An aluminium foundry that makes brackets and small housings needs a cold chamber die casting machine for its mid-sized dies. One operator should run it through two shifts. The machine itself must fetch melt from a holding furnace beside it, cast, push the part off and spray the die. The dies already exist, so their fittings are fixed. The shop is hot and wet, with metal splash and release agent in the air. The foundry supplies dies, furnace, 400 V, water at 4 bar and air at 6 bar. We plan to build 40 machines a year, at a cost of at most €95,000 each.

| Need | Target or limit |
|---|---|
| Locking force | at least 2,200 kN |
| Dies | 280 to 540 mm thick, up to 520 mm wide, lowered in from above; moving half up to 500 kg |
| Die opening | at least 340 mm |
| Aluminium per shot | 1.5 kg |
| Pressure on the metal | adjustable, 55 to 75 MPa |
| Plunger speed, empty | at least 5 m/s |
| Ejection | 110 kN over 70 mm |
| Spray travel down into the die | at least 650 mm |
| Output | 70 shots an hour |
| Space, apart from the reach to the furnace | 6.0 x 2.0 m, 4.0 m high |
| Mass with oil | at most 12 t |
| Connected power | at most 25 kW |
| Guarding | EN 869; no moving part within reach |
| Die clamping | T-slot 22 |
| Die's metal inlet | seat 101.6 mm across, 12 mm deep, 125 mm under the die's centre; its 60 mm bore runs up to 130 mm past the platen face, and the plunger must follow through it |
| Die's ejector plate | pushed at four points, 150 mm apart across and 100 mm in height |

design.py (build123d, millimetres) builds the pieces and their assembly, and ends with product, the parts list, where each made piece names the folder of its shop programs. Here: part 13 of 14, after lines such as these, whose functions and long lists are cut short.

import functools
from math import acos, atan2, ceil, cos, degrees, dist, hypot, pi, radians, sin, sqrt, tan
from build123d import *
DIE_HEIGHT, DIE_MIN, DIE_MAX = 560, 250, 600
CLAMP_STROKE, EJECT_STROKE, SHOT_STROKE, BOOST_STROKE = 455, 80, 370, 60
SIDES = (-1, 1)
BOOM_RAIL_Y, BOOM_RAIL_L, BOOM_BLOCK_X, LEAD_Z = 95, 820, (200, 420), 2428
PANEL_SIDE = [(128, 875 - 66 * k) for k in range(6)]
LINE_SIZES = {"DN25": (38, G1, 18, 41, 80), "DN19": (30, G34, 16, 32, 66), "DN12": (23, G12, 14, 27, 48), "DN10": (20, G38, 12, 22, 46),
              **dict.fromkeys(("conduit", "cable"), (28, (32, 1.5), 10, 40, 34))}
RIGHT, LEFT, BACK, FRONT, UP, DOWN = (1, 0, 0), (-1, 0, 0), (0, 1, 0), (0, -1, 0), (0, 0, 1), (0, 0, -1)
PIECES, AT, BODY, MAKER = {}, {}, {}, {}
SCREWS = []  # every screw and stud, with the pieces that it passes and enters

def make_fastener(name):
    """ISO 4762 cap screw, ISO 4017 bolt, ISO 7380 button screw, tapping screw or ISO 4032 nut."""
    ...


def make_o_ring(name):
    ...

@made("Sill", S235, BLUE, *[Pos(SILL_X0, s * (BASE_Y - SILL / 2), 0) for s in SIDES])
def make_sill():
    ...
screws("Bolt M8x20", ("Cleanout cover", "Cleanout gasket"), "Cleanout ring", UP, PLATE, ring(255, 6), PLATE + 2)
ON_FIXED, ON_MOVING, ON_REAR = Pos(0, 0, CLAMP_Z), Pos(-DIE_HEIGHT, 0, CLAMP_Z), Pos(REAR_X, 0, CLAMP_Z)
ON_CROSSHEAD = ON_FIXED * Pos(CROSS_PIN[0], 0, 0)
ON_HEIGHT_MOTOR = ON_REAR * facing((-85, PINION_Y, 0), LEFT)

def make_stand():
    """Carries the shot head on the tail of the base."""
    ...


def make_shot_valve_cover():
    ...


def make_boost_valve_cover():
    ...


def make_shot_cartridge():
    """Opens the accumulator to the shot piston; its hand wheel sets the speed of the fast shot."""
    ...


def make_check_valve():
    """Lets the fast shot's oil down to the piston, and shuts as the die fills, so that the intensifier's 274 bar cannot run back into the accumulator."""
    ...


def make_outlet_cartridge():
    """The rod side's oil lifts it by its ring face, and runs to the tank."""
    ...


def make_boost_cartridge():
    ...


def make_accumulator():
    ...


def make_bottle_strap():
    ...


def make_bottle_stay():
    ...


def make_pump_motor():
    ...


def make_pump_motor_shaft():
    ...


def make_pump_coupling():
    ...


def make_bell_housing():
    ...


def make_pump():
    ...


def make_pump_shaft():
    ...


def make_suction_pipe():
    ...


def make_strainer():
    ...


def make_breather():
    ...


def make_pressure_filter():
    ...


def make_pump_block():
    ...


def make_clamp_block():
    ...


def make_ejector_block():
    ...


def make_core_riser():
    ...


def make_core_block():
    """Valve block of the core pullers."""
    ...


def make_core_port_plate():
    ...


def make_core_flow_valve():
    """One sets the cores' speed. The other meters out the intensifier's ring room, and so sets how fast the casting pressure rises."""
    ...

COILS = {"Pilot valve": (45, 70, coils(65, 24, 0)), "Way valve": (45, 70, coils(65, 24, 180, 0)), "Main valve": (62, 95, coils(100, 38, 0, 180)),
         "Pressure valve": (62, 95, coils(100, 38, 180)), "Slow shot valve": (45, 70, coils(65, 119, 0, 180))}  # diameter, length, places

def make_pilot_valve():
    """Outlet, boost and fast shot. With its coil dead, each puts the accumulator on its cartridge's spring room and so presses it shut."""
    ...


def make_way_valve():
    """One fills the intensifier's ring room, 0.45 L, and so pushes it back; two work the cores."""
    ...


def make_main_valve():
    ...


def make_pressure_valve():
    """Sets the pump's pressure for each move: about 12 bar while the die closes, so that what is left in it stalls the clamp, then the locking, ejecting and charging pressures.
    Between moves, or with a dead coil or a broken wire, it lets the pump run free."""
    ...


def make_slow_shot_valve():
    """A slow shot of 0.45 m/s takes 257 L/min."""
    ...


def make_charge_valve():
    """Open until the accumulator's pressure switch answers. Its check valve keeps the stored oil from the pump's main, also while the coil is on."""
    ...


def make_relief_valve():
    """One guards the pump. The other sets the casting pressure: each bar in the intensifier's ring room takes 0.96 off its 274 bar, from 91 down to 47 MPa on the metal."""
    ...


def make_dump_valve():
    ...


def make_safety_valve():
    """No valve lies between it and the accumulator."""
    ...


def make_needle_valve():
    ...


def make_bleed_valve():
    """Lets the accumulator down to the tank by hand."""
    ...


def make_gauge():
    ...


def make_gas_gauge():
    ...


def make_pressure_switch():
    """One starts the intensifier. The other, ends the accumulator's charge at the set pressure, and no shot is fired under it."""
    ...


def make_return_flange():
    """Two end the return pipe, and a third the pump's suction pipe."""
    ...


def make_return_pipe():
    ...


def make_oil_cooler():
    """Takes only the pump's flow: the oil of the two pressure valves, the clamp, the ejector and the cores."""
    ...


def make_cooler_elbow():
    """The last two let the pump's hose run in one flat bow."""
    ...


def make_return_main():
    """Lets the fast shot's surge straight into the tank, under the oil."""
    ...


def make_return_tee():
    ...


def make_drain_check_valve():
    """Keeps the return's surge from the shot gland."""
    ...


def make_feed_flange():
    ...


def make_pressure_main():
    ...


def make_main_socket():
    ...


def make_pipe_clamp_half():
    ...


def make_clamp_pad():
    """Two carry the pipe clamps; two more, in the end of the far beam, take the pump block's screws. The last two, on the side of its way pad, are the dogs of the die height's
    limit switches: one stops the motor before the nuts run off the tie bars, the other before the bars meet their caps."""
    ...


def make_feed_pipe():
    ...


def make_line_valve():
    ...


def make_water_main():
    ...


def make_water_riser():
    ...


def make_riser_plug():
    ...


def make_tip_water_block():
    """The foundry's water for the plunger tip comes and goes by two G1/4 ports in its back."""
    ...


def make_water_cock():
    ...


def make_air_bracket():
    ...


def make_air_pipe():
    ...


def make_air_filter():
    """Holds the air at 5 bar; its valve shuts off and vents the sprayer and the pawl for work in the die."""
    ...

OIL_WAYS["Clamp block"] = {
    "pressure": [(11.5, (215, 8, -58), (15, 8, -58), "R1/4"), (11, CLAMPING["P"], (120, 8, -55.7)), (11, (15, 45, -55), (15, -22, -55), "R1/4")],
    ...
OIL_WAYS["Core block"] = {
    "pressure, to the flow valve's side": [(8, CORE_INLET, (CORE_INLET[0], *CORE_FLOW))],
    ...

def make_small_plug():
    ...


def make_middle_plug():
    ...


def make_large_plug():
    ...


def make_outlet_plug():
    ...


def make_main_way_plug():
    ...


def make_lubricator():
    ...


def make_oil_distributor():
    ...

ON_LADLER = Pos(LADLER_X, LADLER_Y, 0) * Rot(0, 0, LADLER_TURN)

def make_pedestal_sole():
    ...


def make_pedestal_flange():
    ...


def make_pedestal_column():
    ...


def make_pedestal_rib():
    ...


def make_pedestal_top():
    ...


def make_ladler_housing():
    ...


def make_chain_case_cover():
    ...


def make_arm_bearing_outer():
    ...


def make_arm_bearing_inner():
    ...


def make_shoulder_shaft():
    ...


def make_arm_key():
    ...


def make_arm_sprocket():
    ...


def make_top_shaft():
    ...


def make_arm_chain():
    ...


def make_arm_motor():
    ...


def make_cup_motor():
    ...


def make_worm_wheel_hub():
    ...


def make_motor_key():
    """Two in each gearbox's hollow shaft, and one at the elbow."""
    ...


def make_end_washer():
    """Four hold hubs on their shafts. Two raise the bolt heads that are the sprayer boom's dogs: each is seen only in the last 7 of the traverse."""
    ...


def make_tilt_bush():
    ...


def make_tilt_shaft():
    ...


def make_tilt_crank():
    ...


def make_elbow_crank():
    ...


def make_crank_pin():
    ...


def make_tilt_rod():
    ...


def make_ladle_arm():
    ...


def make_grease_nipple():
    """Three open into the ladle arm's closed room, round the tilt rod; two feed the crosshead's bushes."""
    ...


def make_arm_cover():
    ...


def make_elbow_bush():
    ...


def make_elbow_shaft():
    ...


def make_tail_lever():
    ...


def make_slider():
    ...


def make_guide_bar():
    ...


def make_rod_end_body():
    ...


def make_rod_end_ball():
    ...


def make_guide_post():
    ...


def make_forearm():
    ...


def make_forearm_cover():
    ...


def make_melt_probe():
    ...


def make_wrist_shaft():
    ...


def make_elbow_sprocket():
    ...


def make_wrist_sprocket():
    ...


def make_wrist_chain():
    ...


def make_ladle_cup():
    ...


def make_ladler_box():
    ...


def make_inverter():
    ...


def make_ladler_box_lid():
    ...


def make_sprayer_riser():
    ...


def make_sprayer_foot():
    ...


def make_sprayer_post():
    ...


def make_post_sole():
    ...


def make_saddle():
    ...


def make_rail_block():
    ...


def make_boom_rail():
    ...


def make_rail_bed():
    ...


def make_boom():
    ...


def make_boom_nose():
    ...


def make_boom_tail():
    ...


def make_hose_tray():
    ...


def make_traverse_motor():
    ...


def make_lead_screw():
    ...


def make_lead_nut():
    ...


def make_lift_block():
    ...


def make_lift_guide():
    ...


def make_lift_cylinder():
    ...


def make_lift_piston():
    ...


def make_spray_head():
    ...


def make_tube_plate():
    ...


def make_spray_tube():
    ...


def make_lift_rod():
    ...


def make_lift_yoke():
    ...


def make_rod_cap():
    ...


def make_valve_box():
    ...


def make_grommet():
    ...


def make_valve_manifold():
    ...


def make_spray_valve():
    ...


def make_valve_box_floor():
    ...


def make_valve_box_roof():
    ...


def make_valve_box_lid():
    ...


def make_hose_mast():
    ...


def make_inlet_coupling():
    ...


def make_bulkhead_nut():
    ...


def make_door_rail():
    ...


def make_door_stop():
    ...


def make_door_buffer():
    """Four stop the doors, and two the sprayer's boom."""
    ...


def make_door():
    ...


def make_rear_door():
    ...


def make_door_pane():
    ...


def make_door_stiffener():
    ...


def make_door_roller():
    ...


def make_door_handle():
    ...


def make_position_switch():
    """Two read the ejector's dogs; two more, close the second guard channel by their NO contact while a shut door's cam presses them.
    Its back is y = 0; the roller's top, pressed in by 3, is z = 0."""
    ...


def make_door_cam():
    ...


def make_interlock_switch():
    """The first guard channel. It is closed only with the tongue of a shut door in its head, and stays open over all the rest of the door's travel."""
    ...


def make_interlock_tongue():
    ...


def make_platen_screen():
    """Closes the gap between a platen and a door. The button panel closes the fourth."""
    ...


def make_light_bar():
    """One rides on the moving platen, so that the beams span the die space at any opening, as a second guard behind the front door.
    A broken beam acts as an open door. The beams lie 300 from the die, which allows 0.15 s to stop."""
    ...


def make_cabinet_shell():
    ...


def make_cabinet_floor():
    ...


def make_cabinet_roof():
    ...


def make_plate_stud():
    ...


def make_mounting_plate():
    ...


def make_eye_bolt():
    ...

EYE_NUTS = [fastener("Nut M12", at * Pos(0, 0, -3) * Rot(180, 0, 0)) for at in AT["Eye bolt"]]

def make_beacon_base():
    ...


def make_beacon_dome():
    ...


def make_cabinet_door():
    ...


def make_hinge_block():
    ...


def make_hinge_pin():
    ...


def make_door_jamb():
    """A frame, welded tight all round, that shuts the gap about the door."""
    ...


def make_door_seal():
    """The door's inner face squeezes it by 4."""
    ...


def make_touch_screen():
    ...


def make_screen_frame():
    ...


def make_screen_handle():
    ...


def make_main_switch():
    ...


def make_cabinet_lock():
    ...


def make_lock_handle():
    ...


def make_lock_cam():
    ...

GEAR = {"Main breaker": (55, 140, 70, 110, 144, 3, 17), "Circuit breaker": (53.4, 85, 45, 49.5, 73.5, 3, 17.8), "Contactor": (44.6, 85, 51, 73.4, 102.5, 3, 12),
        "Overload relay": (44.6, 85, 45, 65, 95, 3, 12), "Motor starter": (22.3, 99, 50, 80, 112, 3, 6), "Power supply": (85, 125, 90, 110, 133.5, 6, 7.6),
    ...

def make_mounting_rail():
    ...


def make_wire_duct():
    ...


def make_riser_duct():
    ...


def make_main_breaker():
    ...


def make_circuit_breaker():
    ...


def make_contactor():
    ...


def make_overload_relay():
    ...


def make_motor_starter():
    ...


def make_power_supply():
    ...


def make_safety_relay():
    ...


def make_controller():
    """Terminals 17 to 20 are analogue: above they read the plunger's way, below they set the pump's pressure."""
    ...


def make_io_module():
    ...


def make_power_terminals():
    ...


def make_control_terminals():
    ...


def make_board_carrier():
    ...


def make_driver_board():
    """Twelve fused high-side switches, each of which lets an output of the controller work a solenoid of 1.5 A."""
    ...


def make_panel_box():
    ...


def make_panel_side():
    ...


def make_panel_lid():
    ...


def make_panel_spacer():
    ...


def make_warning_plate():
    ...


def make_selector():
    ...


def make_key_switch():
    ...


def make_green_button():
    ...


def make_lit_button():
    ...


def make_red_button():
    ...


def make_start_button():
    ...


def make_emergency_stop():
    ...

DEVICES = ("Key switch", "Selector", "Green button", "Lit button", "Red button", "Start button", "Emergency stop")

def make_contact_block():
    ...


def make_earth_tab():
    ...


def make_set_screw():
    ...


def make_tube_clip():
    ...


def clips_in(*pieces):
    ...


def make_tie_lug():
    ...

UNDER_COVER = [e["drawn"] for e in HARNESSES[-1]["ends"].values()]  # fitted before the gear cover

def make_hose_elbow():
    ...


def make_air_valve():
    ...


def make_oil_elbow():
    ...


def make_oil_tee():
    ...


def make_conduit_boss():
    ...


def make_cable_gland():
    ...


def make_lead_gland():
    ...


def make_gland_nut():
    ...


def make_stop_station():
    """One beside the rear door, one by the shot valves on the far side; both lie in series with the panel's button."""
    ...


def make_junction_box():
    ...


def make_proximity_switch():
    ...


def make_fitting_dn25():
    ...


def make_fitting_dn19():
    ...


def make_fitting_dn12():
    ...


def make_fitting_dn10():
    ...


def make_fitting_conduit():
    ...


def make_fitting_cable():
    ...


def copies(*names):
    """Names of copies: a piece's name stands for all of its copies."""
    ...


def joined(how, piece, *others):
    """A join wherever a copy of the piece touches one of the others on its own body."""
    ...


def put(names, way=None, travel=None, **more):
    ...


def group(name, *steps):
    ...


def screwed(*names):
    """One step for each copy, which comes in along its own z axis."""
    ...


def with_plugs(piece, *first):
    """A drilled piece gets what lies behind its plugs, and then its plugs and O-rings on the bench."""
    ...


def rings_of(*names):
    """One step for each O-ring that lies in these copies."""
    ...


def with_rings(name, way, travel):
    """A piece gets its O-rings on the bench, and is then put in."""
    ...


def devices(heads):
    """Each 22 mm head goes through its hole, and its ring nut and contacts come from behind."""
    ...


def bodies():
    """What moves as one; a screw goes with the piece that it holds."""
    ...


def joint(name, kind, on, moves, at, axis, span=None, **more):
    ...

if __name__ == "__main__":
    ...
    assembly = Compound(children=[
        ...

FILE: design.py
        *[at * make_stand() for at in AT["Stand"]],  # Stand
        *[at * make_shot_valve_cover() for at in AT["Shot valve cover"]],  # Shot valve cover
        *[at * make_boost_valve_cover() for at in AT["Boost valve cover"]],  # Boost valve cover
        *[at * make_shot_cartridge() for at in AT["Shot cartridge"]],  # Shot cartridge
        *[at * make_check_valve() for at in AT["Check valve"]],  # Check valve
        *[at * make_outlet_cartridge() for at in AT["Outlet cartridge"]],  # Outlet cartridge
        *[at * make_boost_cartridge() for at in AT["Boost cartridge"]],  # Boost cartridge
        *[at * make_accumulator() for at in AT["Accumulator"]],  # Accumulator
        *[at * make_bottle_strap() for at in AT["Bottle strap"]],  # Bottle strap
        *[at * make_bottle_stay() for at in AT["Bottle stay"]],  # Bottle stay
        *[at * make_pump_motor() for at in AT["Pump motor"]],  # Pump motor
        *[at * make_pump_motor_shaft() for at in AT["Pump motor shaft"]],  # Pump motor shaft
        *[at * make_pump_coupling() for at in AT["Pump coupling"]],  # Pump coupling
        *[at * make_bell_housing() for at in AT["Bell housing"]],  # Bell housing
        *[at * make_pump() for at in AT["Pump"]],  # Pump
        *[at * make_pump_shaft() for at in AT["Pump shaft"]],  # Pump shaft
        *[at * make_suction_pipe() for at in AT["Suction pipe"]],  # Suction pipe
        *[at * make_strainer() for at in AT["Strainer"]],  # Strainer
        *[at * make_breather() for at in AT["Breather"]],  # Breather
        *[at * make_pressure_filter() for at in AT["Pressure filter"]],  # Pressure filter
        *[at * make_pump_block() for at in AT["Pump block"]],  # Pump block
        *[at * make_clamp_block() for at in AT["Clamp block"]],  # Clamp block
        *[at * make_ejector_block() for at in AT["Ejector block"]],  # Ejector block
        *[at * make_core_riser() for at in AT["Core riser"]],  # Core riser
        *[at * make_core_block() for at in AT["Core block"]],  # Core block
        *[at * make_core_port_plate() for at in AT["Core port plate"]],  # Core port plate
        *[at * make_core_flow_valve() for at in AT["Core flow valve"]],  # Core flow valve
        *[at * make_pilot_valve() for at in AT["Pilot valve"]],  # Pilot valve
        *[at * make_way_valve() for at in AT["Way valve"]],  # Way valve
        *[at * make_main_valve() for at in AT["Main valve"]],  # Main valve
        *[at * make_pressure_valve() for at in AT["Pressure valve"]],  # Pressure valve
        *[at * make_slow_shot_valve() for at in AT["Slow shot valve"]],  # Slow shot valve
        *[at * make_charge_valve() for at in AT["Charge valve"]],  # Charge valve
        *[at * make_relief_valve() for at in AT["Relief valve"]],  # Relief valve
        *[at * make_dump_valve() for at in AT["Dump valve"]],  # Dump valve
        *[at * make_safety_valve() for at in AT["Safety valve"]],  # Safety valve
        *[at * make_needle_valve() for at in AT["Needle valve"]],  # Needle valve
        *[at * make_bleed_valve() for at in AT["Bleed valve"]],  # Bleed valve
        *[at * make_gauge() for at in AT["Gauge"]],  # Gauge
        *[at * make_gas_gauge() for at in AT["Gas gauge"]],  # Gas gauge
        *[at * make_pressure_switch() for at in AT["Pressure switch"]],  # Pressure switch
        *[at * make_return_flange() for at in AT["Return flange"]],  # Return flange
        *[at * make_return_pipe() for at in AT["Return pipe"]],  # Return pipe
        *[at * make_oil_cooler() for at in AT["Oil cooler"]],  # Oil cooler
        *[at * make_cooler_elbow() for at in AT["Cooler elbow"]],  # Cooler elbow
        *[at * make_return_main() for at in AT["Return main"]],  # Return main
        *[at * make_return_tee() for at in AT["Return tee"]],  # Return tee
        *[at * make_drain_check_valve() for at in AT["Drain check valve"]],  # Drain check valve
        *[at * make_feed_flange() for at in AT["Feed flange"]],  # Feed flange
        *[at * make_pressure_main() for at in AT["Pressure main"]],  # Pressure main
        *[at * make_main_socket() for at in AT["Main socket"]],  # Main socket
        *[at * make_pipe_clamp_half() for at in AT["Pipe clamp half"]],  # Pipe clamp half
        *[at * make_clamp_pad() for at in AT["Clamp pad"]],  # Clamp pad
        *[at * make_feed_pipe() for at in AT["Feed pipe"]],  # Feed pipe
        *[at * make_line_valve() for at in AT["Line valve"]],  # Line valve
        *[at * make_water_main() for at in AT["Water main"]],  # Water main
        *[at * make_water_riser() for at in AT["Water riser"]],  # Water riser
        *[at * make_riser_plug() for at in AT["Riser plug"]],  # Riser plug
        *[at * make_tip_water_block() for at in AT["Tip water block"]],  # Tip water block
        *[at * make_water_cock() for at in AT["Water cock"]],  # Water cock
        *[at * make_air_bracket() for at in AT["Air bracket"]],  # Air bracket
        *[at * make_air_pipe() for at in AT["Air pipe"]],  # Air pipe
        *[at * make_air_filter() for at in AT["Air filter"]],  # Air filter
        *[at * make_small_plug() for at in AT["Small plug"]],  # Small plug
        *[at * make_middle_plug() for at in AT["Middle plug"]],  # Middle plug
        *[at * make_large_plug() for at in AT["Large plug"]],  # Large plug
        *[at * make_outlet_plug() for at in AT["Outlet plug"]],  # Outlet plug
        *[at * make_main_way_plug() for at in AT["Main way plug"]],  # Main way plug
        *[at * make_lubricator() for at in AT["Lubricator"]],  # Lubricator
        *[at * make_oil_distributor() for at in AT["Oil distributor"]],  # Oil distributor
        *[at * make_pedestal_sole() for at in AT["Pedestal sole"]],  # Pedestal sole
        *[at * make_pedestal_flange() for at in AT["Pedestal flange"]],  # Pedestal flange
        *[at * make_pedestal_column() for at in AT["Pedestal column"]],  # Pedestal column
        *[at * make_pedestal_rib() for at in AT["Pedestal rib"]],  # Pedestal rib
        *[at * make_pedestal_top() for at in AT["Pedestal top"]],  # Pedestal top
        *[at * make_ladler_housing() for at in AT["Ladler housing"]],  # Ladler housing
        *[at * make_chain_case_cover() for at in AT["Chain case cover"]],  # Chain case cover
        *[at * make_arm_bearing_outer() for at in AT["Arm bearing outer"]],  # Arm bearing outer
        *[at * make_arm_bearing_inner() for at in AT["Arm bearing inner"]],  # Arm bearing inner
        *[at * make_shoulder_shaft() for at in AT["Shoulder shaft"]],  # Shoulder shaft
        *[at * make_arm_key() for at in AT["Arm key"]],  # Arm key
        *[at * make_arm_sprocket() for at in AT["Arm sprocket"]],  # Arm sprocket
        *[at * make_top_shaft() for at in AT["Top shaft"]],  # Top shaft
        *[at * make_arm_chain() for at in AT["Arm chain"]],  # Arm chain
        *[at * make_arm_motor() for at in AT["Arm motor"]],  # Arm motor
        *[at * make_cup_motor() for at in AT["Cup motor"]],  # Cup motor
        *[at * make_worm_wheel_hub() for at in AT["Worm wheel hub"]],  # Worm wheel hub
        *[at * make_motor_key() for at in AT["Motor key"]],  # Motor key
        *[at * make_end_washer() for at in AT["End washer"]],  # End washer
        *[at * make_tilt_bush() for at in AT["Tilt bush"]],  # Tilt bush
        *[at * make_tilt_shaft() for at in AT["Tilt shaft"]],  # Tilt shaft
        *[at * make_tilt_crank() for at in AT["Tilt crank"]],  # Tilt crank
        *[at * make_elbow_crank() for at in AT["Elbow crank"]],  # Elbow crank
        *[at * make_crank_pin() for at in AT["Crank pin"]],  # Crank pin
        *[at * make_tilt_rod() for at in AT["Tilt rod"]],  # Tilt rod
        *[at * make_ladle_arm() for at in AT["Ladle arm"]],  # Ladle arm
        *[at * make_grease_nipple() for at in AT["Grease nipple"]],  # Grease nipple
        *[at * make_arm_cover() for at in AT["Arm cover"]],  # Arm cover
        *[at * make_elbow_bush() for at in AT["Elbow bush"]],  # Elbow bush
        *[at * make_elbow_shaft() for at in AT["Elbow shaft"]],  # Elbow shaft
        *[at * make_tail_lever() for at in AT["Tail lever"]],  # Tail lever
        *[at * make_slider() for at in AT["Slider"]],  # Slider
        *[at * make_guide_bar() for at in AT["Guide bar"]],  # Guide bar
        *[at * make_rod_end_body() for at in AT["Rod end body"]],  # Rod end body
        *[at * make_rod_end_ball() for at in AT["Rod end ball"]],  # Rod end ball
        *[at * make_guide_post() for at in AT["Guide post"]],  # Guide post
        *[at * make_forearm() for at in AT["Forearm"]],  # Forearm
        *[at * make_forearm_cover() for at in AT["Forearm cover"]],  # Forearm cover
        *[at * make_melt_probe() for at in AT["Melt probe"]],  # Melt probe
        *[at * make_wrist_shaft() for at in AT["Wrist shaft"]],  # Wrist shaft
        *[at * make_elbow_sprocket() for at in AT["Elbow sprocket"]],  # Elbow sprocket
        *[at * make_wrist_sprocket() for at in AT["Wrist sprocket"]],  # Wrist sprocket
        *[at * make_wrist_chain() for at in AT["Wrist chain"]],  # Wrist chain
        *[at * make_ladle_cup() for at in AT["Ladle cup"]],  # Ladle cup
        *[at * make_ladler_box() for at in AT["Ladler box"]],  # Ladler box
        *[at * make_inverter() for at in AT["Inverter"]],  # Inverter
        *[at * make_ladler_box_lid() for at in AT["Ladler box lid"]],  # Ladler box lid
        *[at * make_sprayer_riser() for at in AT["Sprayer riser"]],  # Sprayer riser
        *[at * make_sprayer_foot() for at in AT["Sprayer foot"]],  # Sprayer foot
        *[at * make_sprayer_post() for at in AT["Sprayer post"]],  # Sprayer post
        *[at * make_post_sole() for at in AT["Post sole"]],  # Post sole
        *[at * make_saddle() for at in AT["Saddle"]],  # Saddle
        *[at * make_rail_block() for at in AT["Rail block"]],  # Rail block
        *[at * make_boom_rail() for at in AT["Boom rail"]],  # Boom rail
        *[at * make_rail_bed() for at in AT["Rail bed"]],  # Rail bed
        *[at * make_boom() for at in AT["Boom"]],  # Boom
        *[at * make_boom_nose() for at in AT["Boom nose"]],  # Boom nose
        *[at * make_boom_tail() for at in AT["Boom tail"]],  # Boom tail
        *[at * make_hose_tray() for at in AT["Hose tray"]],  # Hose tray
        *[at * make_traverse_motor() for at in AT["Traverse motor"]],  # Traverse motor
        *[at * make_lead_screw() for at in AT["Lead screw"]],  # Lead screw
        *[at * make_lead_nut() for at in AT["Lead nut"]],  # Lead nut
        *[at * make_lift_block() for at in AT["Lift block"]],  # Lift block
        *[at * make_lift_guide() for at in AT["Lift guide"]],  # Lift guide
        *[at * make_lift_cylinder() for at in AT["Lift cylinder"]],  # Lift cylinder
        *[at * make_lift_piston() for at in AT["Lift piston"]],  # Lift piston
        *[at * make_spray_head() for at in AT["Spray head"]],  # Spray head
        *[at * make_tube_plate() for at in AT["Tube plate"]],  # Tube plate
        *[at * make_spray_tube() for at in AT["Spray tube"]],  # Spray tube
        *[at * make_lift_rod() for at in AT["Lift rod"]],  # Lift rod
        *[at * make_lift_yoke() for at in AT["Lift yoke"]],  # Lift yoke
        *[at * make_rod_cap() for at in AT["Rod cap"]],  # Rod cap
        *[at * make_valve_box() for at in AT["Valve box"]],  # Valve box
        *[at * make_grommet() for at in AT["Grommet"]],  # Grommet
        *[at * make_valve_manifold() for at in AT["Valve manifold"]],  # Valve manifold
        *[at * make_spray_valve() for at in AT["Spray valve"]],  # Spray valve
        *[at * make_valve_box_floor() for at in AT["Valve box floor"]],  # Valve box floor
        *[at * make_valve_box_roof() for at in AT["Valve box roof"]],  # Valve box roof
        *[at * make_valve_box_lid() for at in AT["Valve box lid"]],  # Valve box lid
        *[at * make_hose_mast() for at in AT["Hose mast"]],  # Hose mast
        *[at * make_inlet_coupling() for at in AT["Inlet coupling"]],  # Inlet coupling
        *[at * make_bulkhead_nut() for at in AT["Bulkhead nut"]],  # Bulkhead nut
        *[at * make_door_rail() for at in AT["Door rail"]],  # Door rail
        *[at * make_door_stop() for at in AT["Door stop"]],  # Door stop
        *[at * make_door_buffer() for at in AT["Door buffer"]],  # Door buffer
        *[at * make_door() for at in AT["Door"]],  # Door
        *[at * make_rear_door() for at in AT["Rear door"]],  # Rear door
        *[at * make_door_pane() for at in AT["Door pane"]],  # Door pane
        *[at * make_door_stiffener() for at in AT["Door stiffener"]],  # Door stiffener
        *[at * make_door_roller() for at in AT["Door roller"]],  # Door roller
        *[at * make_door_handle() for at in AT["Door handle"]],  # Door handle
        *[at * make_position_switch() for at in AT["Position switch"]],  # Position switch
        *[at * make_door_cam() for at in AT["Door cam"]],  # Door cam
        *[at * make_interlock_switch() for at in AT["Interlock switch"]],  # Interlock switch
        *[at * make_interlock_tongue() for at in AT["Interlock tongue"]],  # Interlock tongue
        *[at * make_platen_screen() for at in AT["Platen screen"]],  # Platen screen
        *[at * make_light_bar() for at in AT["Light bar"]],  # Light bar
        *[at * make_cabinet_shell() for at in AT["Cabinet shell"]],  # Cabinet shell
        *[at * make_cabinet_floor() for at in AT["Cabinet floor"]],  # Cabinet floor
        *[at * make_cabinet_roof() for at in AT["Cabinet roof"]],  # Cabinet roof
        *[at * make_plate_stud() for at in AT["Plate stud"]],  # Plate stud
        *[at * make_mounting_plate() for at in AT["Mounting plate"]],  # Mounting plate
        *[at * make_eye_bolt() for at in AT["Eye bolt"]],  # Eye bolt
        *[at * make_beacon_base() for at in AT["Beacon base"]],  # Beacon base
        *[at * make_beacon_dome() for at in AT["Beacon dome"]],  # Beacon dome
        *[at * make_cabinet_door() for at in AT["Cabinet door"]],  # Cabinet door
        *[at * make_hinge_block() for at in AT["Hinge block"]],  # Hinge block
        *[at * make_hinge_pin() for at in AT["Hinge pin"]],  # Hinge pin
        *[at * make_door_jamb() for at in AT["Door jamb"]],  # Door jamb
        *[at * make_door_seal() for at in AT["Door seal"]],  # Door seal
        *[at * make_touch_screen() for at in AT["Touch screen"]],  # Touch screen
        *[at * make_screen_frame() for at in AT["Screen frame"]],  # Screen frame
        *[at * make_screen_handle() for at in AT["Screen handle"]],  # Screen handle
        *[at * make_main_switch() for at in AT["Main switch"]],  # Main switch
        *[at * make_cabinet_lock() for at in AT["Cabinet lock"]],  # Cabinet lock
        *[at * make_lock_handle() for at in AT["Lock handle"]],  # Lock handle
        *[at * make_lock_cam() for at in AT["Lock cam"]],  # Lock cam
        *[at * make_mounting_rail() for at in AT["Mounting rail"]],  # Mounting rail
        *[at * make_wire_duct() for at in AT["Wire duct"]],  # Wire duct
        *[at * make_riser_duct() for at in AT["Riser duct"]],  # Riser duct
        *[at * make_main_breaker() for at in AT["Main breaker"]],  # Main breaker
        *[at * make_circuit_breaker() for at in AT["Circuit breaker"]],  # Circuit breaker
        *[at * make_contactor() for at in AT["Contactor"]],  # Contactor
        *[at * make_overload_relay() for at in AT["Overload relay"]],  # Overload relay
        *[at * make_motor_starter() for at in AT["Motor starter"]],  # Motor starter
        *[at * make_power_supply() for at in AT["Power supply"]],  # Power supply
        *[at * make_safety_relay() for at in AT["Safety relay"]],  # Safety relay
        *[at * make_controller() for at in AT["Controller"]],  # Controller
        *[at * make_io_module() for at in AT["IO module"]],  # IO module
        *[at * make_power_terminals() for at in AT["Power terminals"]],  # Power terminals
        *[at * make_control_terminals() for at in AT["Control terminals"]],  # Control terminals
        *[at * make_board_carrier() for at in AT["Board carrier"]],  # Board carrier
        *[at * make_driver_board() for at in AT["Driver board"]],  # Driver board
        *[at * make_panel_box() for at in AT["Panel box"]],  # Panel box
        *[at * make_panel_side() for at in AT["Panel side"]],  # Panel side
        *[at * make_panel_lid() for at in AT["Panel lid"]],  # Panel lid
        *[at * make_panel_spacer() for at in AT["Panel spacer"]],  # Panel spacer
        *[at * make_warning_plate() for at in AT["Warning plate"]],  # Warning plate
        *[at * make_selector() for at in AT["Selector"]],  # Selector
        *[at * make_key_switch() for at in AT["Key switch"]],  # Key switch
        *[at * make_green_button() for at in AT["Green button"]],  # Green button
        *[at * make_lit_button() for at in AT["Lit button"]],  # Lit button
        *[at * make_red_button() for at in AT["Red button"]],  # Red button
        *[at * make_start_button() for at in AT["Start button"]],  # Start button

        *[at * make_emergency_stop() for at in AT["Emergency stop"]],  # Emergency stop
        *[at * make_contact_block() for at in AT["Contact block"]],  # Contact block
        *[at * make_earth_tab() for at in AT["Earth tab"]],  # Earth tab
        *[at * make_set_screw() for at in AT["Set screw"]],  # Set screw
        *[at * make_tube_clip() for at in AT["Tube clip"]],  # Tube clip
        *[at * make_tie_lug() for at in AT["Tie lug"]],  # Tie lug
        *[at * make_hose_elbow() for at in AT["Hose elbow"]],  # Hose elbow
        *[at * make_air_valve() for at in AT["Air valve"]],  # Air valve
        *[at * make_oil_elbow() for at in AT["Oil elbow"]],  # Oil elbow
        *[at * make_oil_tee() for at in AT["Oil tee"]],  # Oil tee
        *[at * make_conduit_boss() for at in AT["Conduit boss"]],  # Conduit boss
        *[at * make_cable_gland() for at in AT["Cable gland"]],  # Cable gland
        *[at * make_lead_gland() for at in AT["Lead gland"]],  # Lead gland
        *[at * make_gland_nut() for at in AT["Gland nut"]],  # Gland nut
        *[at * make_stop_station() for at in AT["Stop station"]],  # Stop station
        *[at * make_junction_box() for at in AT["Junction box"]],  # Junction box
        *[at * make_proximity_switch() for at in AT["Proximity switch"]],  # Proximity switch
        *[at * make_fitting_dn25() for at in AT["Fitting DN25"]],  # Fitting DN25
        *[at * make_fitting_dn19() for at in AT["Fitting DN19"]],  # Fitting DN19
        *[at * make_fitting_dn12() for at in AT["Fitting DN12"]],  # Fitting DN12
        *[at * make_fitting_dn10() for at in AT["Fitting DN10"]],  # Fitting DN10
        *[at * make_fitting_conduit() for at in AT["Fitting conduit"]],  # Fitting conduit
        *[at * make_fitting_cable() for at in AT["Fitting cable"]],  # Fitting cable
        *[at * make_o_ring("O-ring 120x3.5") for at in AT["O-ring 120x3.5"]],  # O-ring 120x3.5
        *[at * make_o_ring("O-ring 26x3") for at in AT["O-ring 26x3"]],  # O-ring 26x3
        *[at * make_o_ring("O-ring 104x3.5") for at in AT["O-ring 104x3.5"]],  # O-ring 104x3.5
        *[at * make_o_ring("O-ring 47x3.5") for at in AT["O-ring 47x3.5"]],  # O-ring 47x3.5
        *[at * make_o_ring("O-ring 134x3.5") for at in AT["O-ring 134x3.5"]],  # O-ring 134x3.5
        *[at * make_o_ring("O-ring 12x2") for at in AT["O-ring 12x2"]],  # O-ring 12x2
        *[at * make_o_ring("O-ring 56x3.5") for at in AT["O-ring 56x3.5"]],  # O-ring 56x3.5
        *[at * make_fastener("Bolt M8x20") for at in AT["Bolt M8x20"]],  # Bolt M8x20
        *[at * make_fastener("Cap screw M6x16") for at in AT["Cap screw M6x16"]],  # Cap screw M6x16
        *[at * make_fastener("Bolt M24x80") for at in AT["Bolt M24x80"]],  # Bolt M24x80
        *[at * make_fastener("Bolt M16x130") for at in AT["Bolt M16x130"]],  # Bolt M16x130
        *[at * make_fastener("Cap screw M10x45") for at in AT["Cap screw M10x45"]],  # Cap screw M10x45
        *[at * make_fastener("Cap screw M8x25") for at in AT["Cap screw M8x25"]],  # Cap screw M8x25
        *[at * make_fastener("Cap screw M20x80") for at in AT["Cap screw M20x80"]],  # Cap screw M20x80
        *[at * make_fastener("Cap screw M10x90") for at in AT["Cap screw M10x90"]],  # Cap screw M10x90
        *[at * make_fastener("Cap screw M12x50") for at in AT["Cap screw M12x50"]],  # Cap screw M12x50
        *[at * make_fastener("Button screw M6x12") for at in AT["Button screw M6x12"]],  # Button screw M6x12
        *[at * make_fastener("Cap screw M16x55") for at in AT["Cap screw M16x55"]],  # Cap screw M16x55
        *[at * make_fastener("Cap screw M5x50") for at in AT["Cap screw M5x50"]],  # Cap screw M5x50
        *[at * make_fastener("Tapping screw 4.2x9.5") for at in AT["Tapping screw 4.2x9.5"]],  # Tapping screw 4.2x9.5
        *[at * make_fastener("Cap screw M24x110") for at in AT["Cap screw M24x110"]],  # Cap screw M24x110
        *[at * make_fastener("Bolt M12x40") for at in AT["Bolt M12x40"]],  # Bolt M12x40
        *[at * make_fastener("Bolt M16x45") for at in AT["Bolt M16x45"]],  # Bolt M16x45
        *[at * make_fastener("Cap screw M6x70") for at in AT["Cap screw M6x70"]],  # Cap screw M6x70
        *[at * make_fastener("Cap screw M6x30") for at in AT["Cap screw M6x30"]],  # Cap screw M6x30
        *[at * make_fastener("Cap screw M5x20") for at in AT["Cap screw M5x20"]],  # Cap screw M5x20
        *[at * make_fastener("Button screw M10x30") for at in AT["Button screw M10x30"]],  # Button screw M10x30
        *[at * make_fastener("Nut M12") for at in AT["Nut M12"]],  # Nut M12
    ])

    OUT, IN = tuple(Plane(ON_LADLER).x_dir), tuple(-Plane(ON_LADLER).x_dir)  # along the ladler's shafts, toward its drive and toward its cup
    HALF, LEAVES = ("upper", "lower"), ("Door-1", "Rear door-1")
    WELDS = [  # MAG fillets on the base, TIG on sheet and pipe
        ("Sill rib", "Sill"), ("Cross sill", "Sill"), ("Post", "Sill", "Top beam"), ("End post", "Sill", "Top beam"), ("Cross beam", "Top beam"),
        ("Tank tub", "Sill", "Tank head", "Bulkhead", "Tank baffle", "Tank lid", "Cleanout ring", "Tank socket"), ("Return main", "Bulkhead", "Return tee"),
        ("Tank lid", "Tank head", "Bulkhead", "Tank socket"),
        ("Bulkhead", "Cross sill"), ("Window plate", "Post"), ("Drip tray", "Sill", "Bulkhead"), ("Bay wall", "Sill", "Bulkhead", "Post"), ("Deck", "Top beam"), ("Filter deck", "Top beam"),
        ("Motor bed", "Sill", "Cross sill"), ("Way pad", "Top beam"), ("Platen seat", "Top beam"), ("Outrigger", "Top beam"), ("Cable hood", "Top beam"), ("Beam cap", "Top beam", "Outrigger", "Tail beam", "Cable hood"),
        ("Ledge", "Outrigger"), ("Ledge rib", "Ledge"), ("Tail sill", "Cross sill"), ("Tail rib", "Tail sill"), ("Tail post", "Tail sill", "Tail beam"), ("Tail beam", "Cross beam"),
        ("Tail pad", "Tail beam"), ("Pipe arm", "Tail post"), ("Cabinet arm", "Sill"), ("Rail bracket", "Top beam"), ("Door stop", "Top beam"),
        ("Water main", "Post"), ("Water riser", "Post"), ("Riser plug", "Water main", "Water riser"), ("Suction pipe", "Return flange", "Tank head"),
        ("Gear cover", "Cover shell", "Bar cap"), ("Bar cap", "Bar cap end"), ("Trip rod", "Trip arm"), ("Bottle strap", "Bottle stay"),
        ("Return pipe", "Return flange"), ("Feed pipe", "Feed flange"), ("Pressure main", "Feed flange", "Main socket"), ("Air pipe", "Air bracket"),
        ("Clamp pad", "Post", "Top beam", "Way pad"), ("Tip water block", "Deck"),
        ("Pedestal column", "Pedestal flange", "Pedestal top", "Pedestal rib"), ("Tilt crank", "Tilt shaft"), ("Tail lever", "Elbow shaft", "Slider"),
        ("Conduit boss", "Ladler box", "Cabinet shell", "Panel side", "Valve box"), ("Earth tab", "Cabinet door", "Panel box", "Valve box", "Ladler box"),
        ("Sprayer post", "Sprayer foot", "Post sole", "Saddle"), ("Boom", "Rail bed", "Boom nose", "Boom tail"),
        ("Valve box", "Valve box floor", "Valve box roof"), ("Hose mast", "Valve box roof"), *[(leaf, "Door stiffener", "Door cam") for leaf in ("Door", "Rear door")], ("Door handle", "Door stiffener"),
        ("Cabinet shell", "Cabinet floor", "Cabinet roof", "Door jamb", "Plate stud"), ("Hinge block", "Cabinet floor", "Cabinet roof"),
        ("Panel box", "Panel side"), ("Tie lug", "Top beam", "Cabinet shell", "Cabinet door")]
    PRESSED = [
        ("Bar bush", "Moving platen"), ("Link bush", "Rear link", "Front link"), ("Short link bush", "Short link"), ("Guide bush", "Crosshead"),
        ("Thread sleeve", "Rear platen"), ("Frame dowel", "Fixed platen", "C-frame"), ("Ejector bush", "Ejector plate"), ("Ejector rod bush", "Ejector bridge", "Clamp head"), ("Arm bearing outer", "Ladler housing"),
        ("Arm bearing inner", "Shoulder shaft"), ("Tilt bush", "Shoulder shaft", "Forearm"), ("Crank pin", "Tilt crank", "Elbow crank"), ("Elbow bush", "Ladle arm", "Slider"),
        ("Elbow sprocket", "Elbow crank"), ("Lift guide", "Lift block"),
        ("Outlet cartridge", "Shot manifold"), ("Boost cartridge", "Shot manifold")]  # these two are pushed in by hand on their O-rings and held by their covers

    UNDER_BLOCKS = [s["copy"] for s in SCREWS if "Boom rail" in s["through"] and min(abs(s["at"].position.X - x) for x in BOOM_BLOCK_X) < 45]
    PANEL_SIDE_DEVICES = copies("Selector")[-len(PANEL_SIDE):]
    ON_PUMP_BLOCK, ON_EJECTOR_BLOCK, ON_OUTRIGGER = [[f"Fitting {size}-{k}" for size in PORTS for k, (into, *_) in enumerate(PORTS[size], 1) if into == piece]
                                                     for piece in ("Pump block", "Ejector block", "Outrigger")]
    ORDER = [
        # The base weldment
        put("Sill"), put([f"Sill rib-{k}" for k in range(1, 13)], FRONT, 70), put([f"Sill rib-{k}" for k in range(13, 25)], BACK, 70), put("Cross sill", UP, 130),
        put("Tail sill", UP, 130), put(["Tail rib-1", "Tail rib-2"], FRONT, 110), put(["Tail rib-3", "Tail rib-4"], BACK, 110),
        group("tank", put("Tank tub"), put("Tank head", LEFT, 20), put("Bulkhead-1", RIGHT, 20), put(["Cleanout ring", "Tank socket-1", "Tank socket-2", "Tank socket-5"], BACK, 20),
              put("Tank socket-3", FRONT, 20), put("Suction pipe", path=[[240, 0, 0], [0, 0, 300]]), put("Return flange-3", LEFT, 40), put("Tank baffle", UP, 400),
              put("Tank lid", UP, 20), put("Tank socket-4", UP, 20)),
        put("@tank", UP, 20), put(["Bulkhead-2", "Bulkhead-3"], UP, 420), put(["Bay wall", "Drip tray", "Motor bed", "Cabinet arm"], UP, 420),
        put("Return main", RIGHT, 2450), put("Return tee", RIGHT, 20),
        put(["Post", "End post", "Tail post"], UP, 420), put("Window plate", UP, 420), put("Top beam", UP, 20), put("Cross beam", UP, 130),
        put("Clamp pad-4", LEFT, 280), put("Clamp pad-3", LEFT, 60),
        put(["Deck", "Filter deck", "Outrigger", "Cable hood", "Tail beam"], UP, 130), put("Beam cap", UP, 130), put(["Way pad", "Platen seat", "Tail pad", "Ledge"], UP, 30),
        put(["Ledge rib", "Door stop-1", "Door stop-2", *copies("Rail bracket")[:4]], FRONT, 70), put(["Door stop-3", "Door stop-4", *copies("Rail bracket")[4:]], BACK, 70),
        put("Pipe arm", RIGHT, 20), put(["Water main", "Water riser"], FRONT, 260), put("Riser plug", FRONT, 40), put(["Clamp pad-1", "Clamp pad-2"], BACK, 20), put(["Tip water block", "Clamp pad-5", "Clamp pad-6", *copies("Tie lug")[:4]], UP, 20),
        put("Wear strip", UP, 20), put("Strainer", BACK, 350), put("Cleanout gasket", BACK, 20), put("Cleanout cover", BACK, 20),
        put("Oil thermometer", FRONT, 100), put("Breather", UP, 30), *screwed("Water cock", "Sight glass", copies("Large plug")[-1], "Drain check valve", "Cooler elbow-4", *copies("Lead gland")[1:]),
        put(ON_OUTRIGGER, BACK, 120), *rings_of("Return flange-3"),
        # Power pack
        group("pump set", put(["Pump motor", "Pump motor shaft"]), put("Pump coupling", FRONT, 60), put("Set screw-5", UP, 15), put("Bell housing", FRONT, 190), put(["Pump", "Pump shaft"], FRONT, 45), *screwed("Cooler elbow-5")),
        put("@pump set", UP, 600), group("pump block", *with_plugs("Pump block"), put("Relief valve-1", LEFT, 70), *screwed("Cooler elbow-1", "Cooler elbow-6", *ON_PUMP_BLOCK)), put("@pump block", BACK, 80),
        group("oil cooler", put("Oil cooler"), *screwed("Cooler elbow-2", "Cooler elbow-3")), put("@oil cooler", BACK, 100),
        # Clamp
        put("Fixed platen", UP, 20), put("Shot sleeve", LEFT, 280), put("Sleeve ring", RIGHT, 180),
        group("plunger", put("Plunger rod"), *rings_of("Plunger rod"), put("Water tube", LEFT, 480), *screwed("Water fitting"), put("Plunger tip", LEFT, 60),
              put("Plunger coupling", RIGHT, 50)), put("@plunger", RIGHT, 60),
        group("rear platen", put("Rear platen"), put(copies("Shoe")[:4], DOWN, 20), *screwed(*clips_in("Rear platen"))), put("@rear platen", UP, 20),
        *[group(f"short link {k}", put(f"Short link-{k}"), put([f"Short link bush-{k}", f"Short link bush-{k + 2}"], FRONT, 80)) for k in (1, 2)],
        group("crosshead", put("Crosshead"), put("Guide bush", LEFT, 110), *screwed(*copies("Grease nipple")[3:]),
              put("@short link 1", UP, 100), put("@short link 2", DOWN, 100), put("Crosshead pin", FRONT, 180)),
        put("@crosshead", UP, 800), put("Guide rod", LEFT, 650), put(["Proximity switch-1", "Proximity switch-3"], DOWN, 60), put(["Proximity switch-6", "Proximity switch-7"], UP, 60),
        group("clamp piston", put("Clamp piston"), put("Small piston seal-1", LEFT, 30), put("Small piston seal-2", RIGHT, 30)),
        group("clamp cylinder", *with_plugs("Clamp head"), put("Rod seal-1", RIGHT, 70), put("Ejector rod bush-2", RIGHT, 60), put("Rod wiper-1", RIGHT, 20), put("Clamp rod", LEFT, 850),
              put("@clamp piston", LEFT, 90), *with_rings("Clamp barrel", LEFT, 100), put("Lock ring-1", LEFT, 50), put("Clamp cap", LEFT, 40)),
        put("@clamp cylinder", LEFT, 750), put("Clamp rod nut", RIGHT, 50), *screwed(*UNDER_COVER),
        *[step for k, half in enumerate(HALF, 1) for step in (
            group(f"{half} rear link", put(f"Rear link-{k}"), put(f"Link bush-{k}", FRONT, 90), put(f"Link bush-{k + 2}", BACK, 90)),
            put(f"@{half} rear link", RIGHT, 450), put([f"Toggle pin-{k}", f"Lever pin-{k}"], FRONT, 700), put([f"Oil tee-{k + 1}", f"Oil elbow-{k + 8}"], FRONT, 400),
            *[group(f"front link {n}", put(f"Front link-{n}"), put([f"Link bush-{n + 4}", f"Link bush-{n + 8}"], FRONT, 90)) for n in (k, k + 2)],
            put(f"@front link {k}", RIGHT, 160), put(f"@front link {k + 2}", RIGHT, 160), put(f"Toggle pin-{k + 2}", FRONT, 700), put(f"Oil tee-{k + 3}", FRONT, 400))],
        group("ejector plate", put("Trip arm"), put("Trip rod", RIGHT, 20), put("Trip dog-1", RIGHT, 290), put("Trip dog-2", RIGHT, 125), put(["Set screw-2", "Set screw-3"], FRONT, 15),
              put("Ejector plate", BACK, 20), put("Ejector bush", RIGHT, 50), put("Ejector pin", RIGHT, 40)),
        group("ejector piston", put("Ejector piston"), put("Piston band-2", in_place="opened"), put("Large piston seal-3", LEFT, 30), put("Large piston seal-4", RIGHT, 240)),
        group("ejector cylinder", put("Ejector bridge"), put("Rod seal-2", RIGHT, 50), put("Ejector rod bush-1", RIGHT, 60), put("Rod wiper-2", RIGHT, 20),
              put("@ejector piston", LEFT, 170), *with_rings("Ejector barrel", LEFT, 150), put("Lock ring-2", LEFT, 50), put("Ejector cap", LEFT, 40)),
        group("ejector block", *with_plugs("Ejector block"), *screwed(*ON_EJECTOR_BLOCK)),
        group("moving platen", put("Moving platen"), put(copies("Shoe")[4:], DOWN, 20),
              *[put(copies(name)[k:k + 4], way, 120) for name in ("Bar bush", "Bar wiper") for k, way in ((0, LEFT), (4, RIGHT))],
              put("Ejector post", LEFT, 140), put(copies("Position switch")[:2], FRONT, 20), put("@ejector block", BACK, 20), *screwed(*clips_in("Moving platen")),
              put("Platen screen-3", FRONT, 20), put("Light bar-1", RIGHT, 20), put("Junction box-3", LEFT, 20),
              put("@ejector plate", LEFT, 400), put("@ejector cylinder", LEFT, 120)),
        *[put(c, RIGHT, 20) for c in copies("Thread sleeve")], put("@moving platen", path=[[400, 0, 0], [0, 0, 1100]]), put(["Toggle pin-5", "Toggle pin-6"], FRONT, 700),
        put(["Oil tee-6", "Oil tee-7"], FRONT, 400), *screwed("Oil tee-1", *copies("Oil elbow")[:8], *clips_in("Cross beam")), put("Oil distributor", FRONT, 20),
        put("Tie bar", LEFT, 2450), put("Bar nut", RIGHT, 95), put("Bar keeper", RIGHT, 20),
        put("Gear nut", LEFT, 180), put("Ring gear", LEFT, 720), put("Ring roller", LEFT, 80), put("Nut cup", LEFT, 120),
        group("height drive", put(["Height motor", "Height motor shaft"]), put("Pinion", RIGHT, 70), put("Set screw-1", DOWN, 15), put("Motor stool", RIGHT, 90), put("Proximity switch-2", BACK, 60)),
        group("gear cover", put("Gear cover"), put("Cover shell", RIGHT, 20), put("Bar cap", LEFT, 20), put("Bar cap end", LEFT, 20)),
        put("@gear cover", LEFT, 720), put("@height drive", BACK, 200),
        group("clamp block", *with_plugs("Clamp block")), put("@clamp block", DOWN, 20), put("Pressure filter", LEFT, 20),
        put("Safety bar", UP, 80), put("Cam bar", FRONT, 20), group("switch cover", put("Switch cover"), put("Stroke switch", BACK, 60)), put("@switch cover", FRONT, 60),
        group("pawl", put("Pawl block"), put(["Pawl cylinder", "Pawl cylinder rod"], BACK, 30), put("Pawl", FRONT, 115)), put("@pawl", UP, 70), put("Air valve-1", UP, 20),
        put("Lubricator", FRONT, 20),
        group("core block", *with_plugs("Core block"), put("Core riser", DOWN, 20), put("Core port plate", FRONT, 20), put("Core flow valve-1", LEFT, 40)), put("@core block", UP, 20),
        # Injection end
        put("C-frame", RIGHT, 120), put("Frame dowel", path=[[200, 0, 0], [0, 800, 0]]),
        group("shot piston", put("Shot piston"), put("Piston band-1", in_place="opened"), put("Large piston seal-1", LEFT, 690), put("Large piston seal-2", RIGHT, 30)),
        group("shot gland", put("Shot gland"), put("Shot rod seal-1", LEFT, 30), put("Shot rod seal-2", RIGHT, 60), put("Shot rod wiper", LEFT, 20), *rings_of("Shot gland")),
        group("intensifier", put("Intensifier piston"), put(["Intensifier band", "Nose band"], in_place="opened"), put(["Intensifier seal-1", "Small piston seal-3"], LEFT, 200), put("Intensifier seal-2", RIGHT, 30)),
        group("shot cylinder", *with_plugs("Shot cylinder"), put("@shot gland", LEFT, 70), put("@shot piston", RIGHT, 760), *with_rings("Rod side pipe", RIGHT, 30),
              group("shot head", *with_plugs("Shot head")), put("@shot head", RIGHT, 30)),
        put("@shot cylinder", RIGHT, 360), put("Stand", RIGHT, 100), put("Junction box-2", RIGHT, 20), put("Junction box-1", BACK, 20), *with_rings("Pressure switch-1", UP, 20),
        *screwed("Set screw-7", "Set screw-8"), put(["Shot sensor", "Shot sensor rod"], BACK, 160),
        group("end cap", *with_plugs("Intensifier cap"), put("Stroke screw", LEFT, 230)),
        group("manifold", *with_plugs("Shot manifold", put("Check valve", UP, 260)), put("@intensifier", RIGHT, 280), put("@end cap", RIGHT, 30), put("Lock lever", RIGHT, 90),
              put("Wheel hub", RIGHT, 40), put("Set screw-4", Plane(AT["Set screw"][3]).z_dir, 30), *screwed("Wheel spoke"),
              put(["Outlet cartridge", "Boost cartridge"], FRONT, 130), *with_rings("Shot valve cover", FRONT, 20), *with_rings("Boost valve cover", FRONT, 20), put("Shot cartridge", BACK, 130),
              put(["Dump valve", "Safety valve", "Needle valve", "Gas gauge"], RIGHT, 60), put("Bleed valve", FRONT, 60), put("Gauge", UP, 20),
              put(["Charge valve", "Relief valve-2", "Core flow valve-2"], BACK, 70), *with_rings("Pressure switch-2", BACK, 20)),
        put("@manifold", RIGHT, 20), group("bottle stay", put("Bottle stay"), put("Bottle strap", FRONT, 20)), put("@bottle stay", BACK, 20), *with_rings("Accumulator", UP, 420),
        *screwed(*COILS),
        group("return pipe", put("Return pipe"), put("Return flange-1", UP, 40), put("Return flange-2", LEFT, 40), *rings_of("Return flange-1", "Return flange-2")),
        put("@return pipe", RIGHT, 30),
        group("feed pipe", put("Feed pipe"), put("Feed flange-1", UP, 40), put("Feed flange-3", LEFT, 40), *rings_of("Feed flange-1", "Feed flange-3"), put("Line valve", LEFT, 30)),
        put("@feed pipe", FRONT, 200),
        put(copies("Pipe clamp half")[2:], BACK, 20),
        group("pressure main", put("Pressure main"), put("Feed flange-2", UP, 40), put("Main socket", DOWN, 20), *rings_of("Feed flange-2")),
        put("@pressure main", BACK, 600), put(copies("Pipe clamp half")[:2], BACK, 20),
        group("air pipe", put("Air pipe"), put("Air bracket", FRONT, 20), put("Air filter", UP, 30)), put("@air pipe", BACK, 20),
        # Sprayer
        put("Sprayer riser", UP, 20),
        group("sprayer post", put("Sprayer post"), put("Post sole", DOWN, 20), put("Sprayer foot", LEFT, 20), put("Saddle", UP, 20)), put("@sprayer post", UP, 20), put(["End washer-5", "End washer-6"], UP, 20),
        group("boom", put("Boom"), put("Rail bed", DOWN, 110), put("Boom nose", LEFT, 20), put("Boom tail", RIGHT, 20), *screwed(*copies("Door buffer")[4:]),
              *[put([f"Boom rail-{k}", f"Rail block-{k}", f"Rail block-{k + 2}"], DOWN, 110) for k in (1, 2)],
              put(UNDER_BLOCKS, DOWN, 110, aside={c: [100, 0, 0] for c in copies("Rail block")}), put("Lead nut", DOWN, 110), put(["Traverse motor", "Lead screw"], RIGHT, 760), put("Hose tray", BACK, 20),
              put(["Proximity switch-4", "Proximity switch-5"], UP, 60)),
        put("@boom", UP, 80),
        group("spray head", put("Tube plate"), put("Spray tube", DOWN, 20), put("Spray head", UP, 20)),
        group("lift", put("Lift block"), put("Lift guide", UP, 150), put(["Lift cylinder", "Lift piston"], UP, 230), put("@spray head", DOWN, 40), put("Lift rod", UP, 360),
              put("Lift yoke", UP, 50), put("Rod cap", UP, 30), *screwed(*clips_in("Lift yoke"))),
        put("@lift", LEFT, 40),
        group("valve box", put("Valve box"), put("Valve box floor", DOWN, 20), put("Valve box roof", UP, 20), put("Hose mast", UP, 30), put("Inlet coupling", RIGHT, 20), put("Bulkhead nut", LEFT, 20),
              *screwed("Cable gland-3", "Cable gland-4"), put("Gland nut-4", FRONT, 40), put("Grommet", LEFT, 10), put("Valve manifold", path=[[0, -10, 0], [40, 0, 0], [0, -270, 0]]), put("Air valve-2", UP, 20), put("Spray valve", path=[[0, -45, 0], [35, 0, 0], [0, -220, 0]]),
              *screwed("Conduit boss-6", "Earth tab-3")),
        put("@valve box", UP, 40),
        # Ladler
        put("Pedestal sole", UP, 20),
        group("pedestal", put("Pedestal flange"), put("Pedestal column", UP, 20), put("Pedestal rib", UP, 510), put("Pedestal top", UP, 20)), put("@pedestal", UP, 20),
        group("elbow", put("Tail lever"), put("Elbow shaft", IN, 20), put("Slider", OUT, 20), put("Elbow bush-2", DOWN, 50), put("Elbow bush-3", UP, 50), put("Guide bar", UP, 900),
              put(["Rod end body", "Rod end ball"], UP, 40)),
        group("ladle arm", put("Ladle arm"), put("Elbow bush-1", OUT, 50), put(copies("Grease nipple")[:3], Plane(AT["Grease nipple"][0]).z_dir, 10), put("@elbow", OUT, 210)),
        group("tilt linkage", put("Tilt shaft"), put("Tilt crank", IN, 20), put("Tilt rod", OUT, 20), put("Elbow crank", IN, 20), put("Crank pin", OUT, 30)),
        group("forearm cover", put("Forearm cover"), *screwed(*clips_in("Forearm cover"))),
        group("forearm", put("Forearm"), put("Tilt bush-3", IN, 40), put("Wrist shaft", IN, 60), put("Wrist sprocket", OUT, 25), put("End washer-4", OUT, 10)),
        group("ladler box", put("Ladler box"), *screwed("Conduit boss-1", "Earth tab-4", *copies("Cable gland")[:2], "Lead gland-1"),
              put([*copies("Gland nut")[:3], "Inverter"], -Plane(ON_LADLER).y_dir, 150)),
        group("ladler", put("Ladler housing"), put(["Arm bearing outer-1", "Arm bearing inner-1"], IN, 25), put(["Arm bearing outer-2", "Arm bearing inner-2"], OUT, 80),
              put("Shoulder shaft", IN, 320), put("Tilt bush-1", IN, 35), put("Tilt bush-2", OUT, 40), put("Arm key", UP, 15), put("Arm sprocket", OUT, 60), put("Set screw-6", UP, 15),
              put("Top shaft", OUT, 210), put(["Motor key-1", "Motor key-2"], UP, 10), put(["Arm motor", "Worm wheel hub-1"], IN, 140), put("End washer-1", IN, 10), put("Arm chain", in_place="threaded"),
              put("Chain case cover", OUT, 20), put("Guide post", IN, 20), put("@ladle arm", IN, 80),
              put("@tilt linkage", IN, 600), put(["Motor key-3", "Motor key-4"], UP, 10), put(["Cup motor", "Worm wheel hub-2"], OUT, 140), put("End washer-2", OUT, 10),
              put("Arm cover", IN, 130), put("@forearm cover", IN, 60), put("Elbow sprocket", IN, 50), put("Motor key-5", UP, 10), put("@forearm", IN, 60), put("End washer-3", IN, 10),
              put("Wrist chain", in_place="threaded"), put("Melt probe", OUT, 20), *screwed(*clips_in("Ladle arm")), put("Ladle cup", IN, 20), put("@ladler box", UP, 20)),
        put("@ladler", UP, 20),
        # Panel and cabinet
        put("Panel spacer", FRONT, 20), group("panel box", put("Panel box"), put("Panel side", LEFT, 20), put("Earth tab-2", LEFT, 20), put(["Conduit boss-3", "Conduit boss-4"], DOWN, 20), put("Warning plate", BACK, 20),
                                              put("Light bar-2", LEFT, 20)), put("@panel box", FRONT, 20),
        *devices(PANEL_SIDE_DEVICES), group("panel lid", put("Panel lid"), *devices([c for c in copies(*DEVICES[1:]) if c not in PANEL_SIDE_DEVICES])), 
        group("cabinet", put("Cabinet shell"), put("Door jamb", UP, 1400), put("Cabinet floor", DOWN, 20), put("Cabinet roof", UP, 20), put("Plate stud", FRONT, 30),
              *[put(f"Hinge block-{k}", path=[[0, 0, -40 * s], [0, -100, 0]]) for k, s in enumerate(SIDES, 1)],
              put(["Conduit boss-2", "Conduit boss-5"], BACK, 20), put("Tie lug-5", LEFT, 30)),
        group("switchgear", put("Mounting plate"), put("Riser duct", FRONT, 90), put(["Mounting rail", "Wire duct"], FRONT, 90), put([*GEAR, "Board carrier"], FRONT, 150), put("Driver board", FRONT, 90)),
        put("@cabinet", FRONT, 500), put("@switchgear", path=[[0, -10, 0], [-12, 0, 0], [0, -450, 0]]), put("Door seal", FRONT, 50), put(["Eye bolt", "Beacon base", "Beacon dome"], UP, 30),
        *[put(nut, path=[[0, 0, -60], [-s * 100, 0, 0]]) for nut, s in zip(EYE_NUTS, SIDES)], *devices(copies("Key switch")[1:]),
        group("cabinet door", put("Cabinet door"), put(["Earth tab-1", "Tie lug-6"], BACK, 20), put(["Touch screen", "Main switch"], FRONT, 60), put("Screen frame", FRONT, 20), put("Screen handle", FRONT, 20),
              *devices(["Key switch-1"])),
        put("@cabinet door", FRONT, 70), put("Hinge pin-1", DOWN, 50), put("Hinge pin-2", UP, 50),
        group("cabinet lock", put(["Cabinet lock", "Lock handle"]), put("Lock cam", BACK, 10)),
        put("@cabinet lock", FRONT, 50, turn={"at": list(AT["Cabinet lock"][0].position), "axis": list(FRONT), "angle": 90}),
        # Fittings of the lines
        *screwed(*[c for size in LINE_SIZES for c in copies(f"Fitting {size}") if c not in UNDER_COVER + ON_PUMP_BLOCK + ON_EJECTOR_BLOCK + ON_OUTRIGGER], "Hose elbow"),
        put("Stop station", BACK, 20), put(["Interlock switch-1", "Position switch-3"], FRONT, 20), put(["Interlock switch-2", "Position switch-4"], BACK, 20),
        put("Hood", UP, 130), put("Name plate", FRONT, 20), put("@panel lid", FRONT, 60), put("Valve box lid", FRONT, 30), put("Ladler box lid", -Plane(ON_LADLER).y_dir, 30),
        # Doors
        put("Platen screen-1", BACK, 20), put("Platen screen-2", RIGHT, 80),
        *screwed(*copies("Door buffer")[:4]), put(["Door rail-1", "Door rail-2"], FRONT, 70), put(["Door rail-3", "Door rail-4"], BACK, 70),
        put([f"Door roller-{k}" for k in (3, 4, 7, 8)], UP, 20), *[put([f"Door roller-{k}", f"Door roller-{k + 4}"], path=[[0, 0, -20], [0, s * 90, 0]]) for k, s in enumerate(SIDES, 1)],
        *[step for k in (1, 2) for step in (
            group(f"door {k}", put(LEAVES[k - 1]), put([f"Door stiffener-{k}", f"Door stiffener-{k + 2}", f"Door cam-{k}"], (BACK, FRONT)[k - 1], 40), put(f"Door handle-{k}", (FRONT, BACK)[k - 1], 20),
                  put(f"Door pane-{k}", (BACK, FRONT)[k - 1], 40)),
            put(f"@door {k}", (FRONT, BACK)[k - 1], 50), put(f"Interlock tongue-{k}", LEFT, 40))],
    ]

    product = {
        "name": "Cold chamber die casting machine, 250 t",
        "yearly": 40,
        "pieces": PIECES,
        "bodies": bodies(),
        "joins": [j for how, rows in (("weld", WELDS), ("press", PRESSED), ("solder", [("Spray tube", "Tube plate")]), ("glue", [("Door pane", "Door", "Rear door"), ("Door seal", "Door jamb"), ("Water tube", "Plunger rod")]),
                                      ("glue", [("Mounting plate", "Wire duct", "Riser duct")]), ("snap", [("Driver board", "Board carrier"), ("Grommet", "Valve box"), *[(name, "Mounting rail") for name in (*GEAR, "Board carrier")]]))
                  for row in rows for j in joined(how, *row)],
        "joints": [
            joint("die height", "slide", "frame", "rear platen", ON_REAR, RIGHT, (DIE_HEIGHT - DIE_MAX, DIE_HEIGHT - DIE_MIN)),
            *[joint(f"nut {k}", "hinge", "rear platen", f"nut {k}", at, RIGHT) for k, at in enumerate(AT["Gear nut"], 1)],
            joint("ring gear", "hinge", "rear platen", "ring gear", ON_REAR, RIGHT),
            joint("pinion", "hinge", "rear platen", "pinion", ON_HEIGHT_MOTOR, RIGHT),
            joint("clamp", "slide", "rear platen", "crosshead", ON_CROSSHEAD, RIGHT, (-CLAMP_STROKE, 0)),
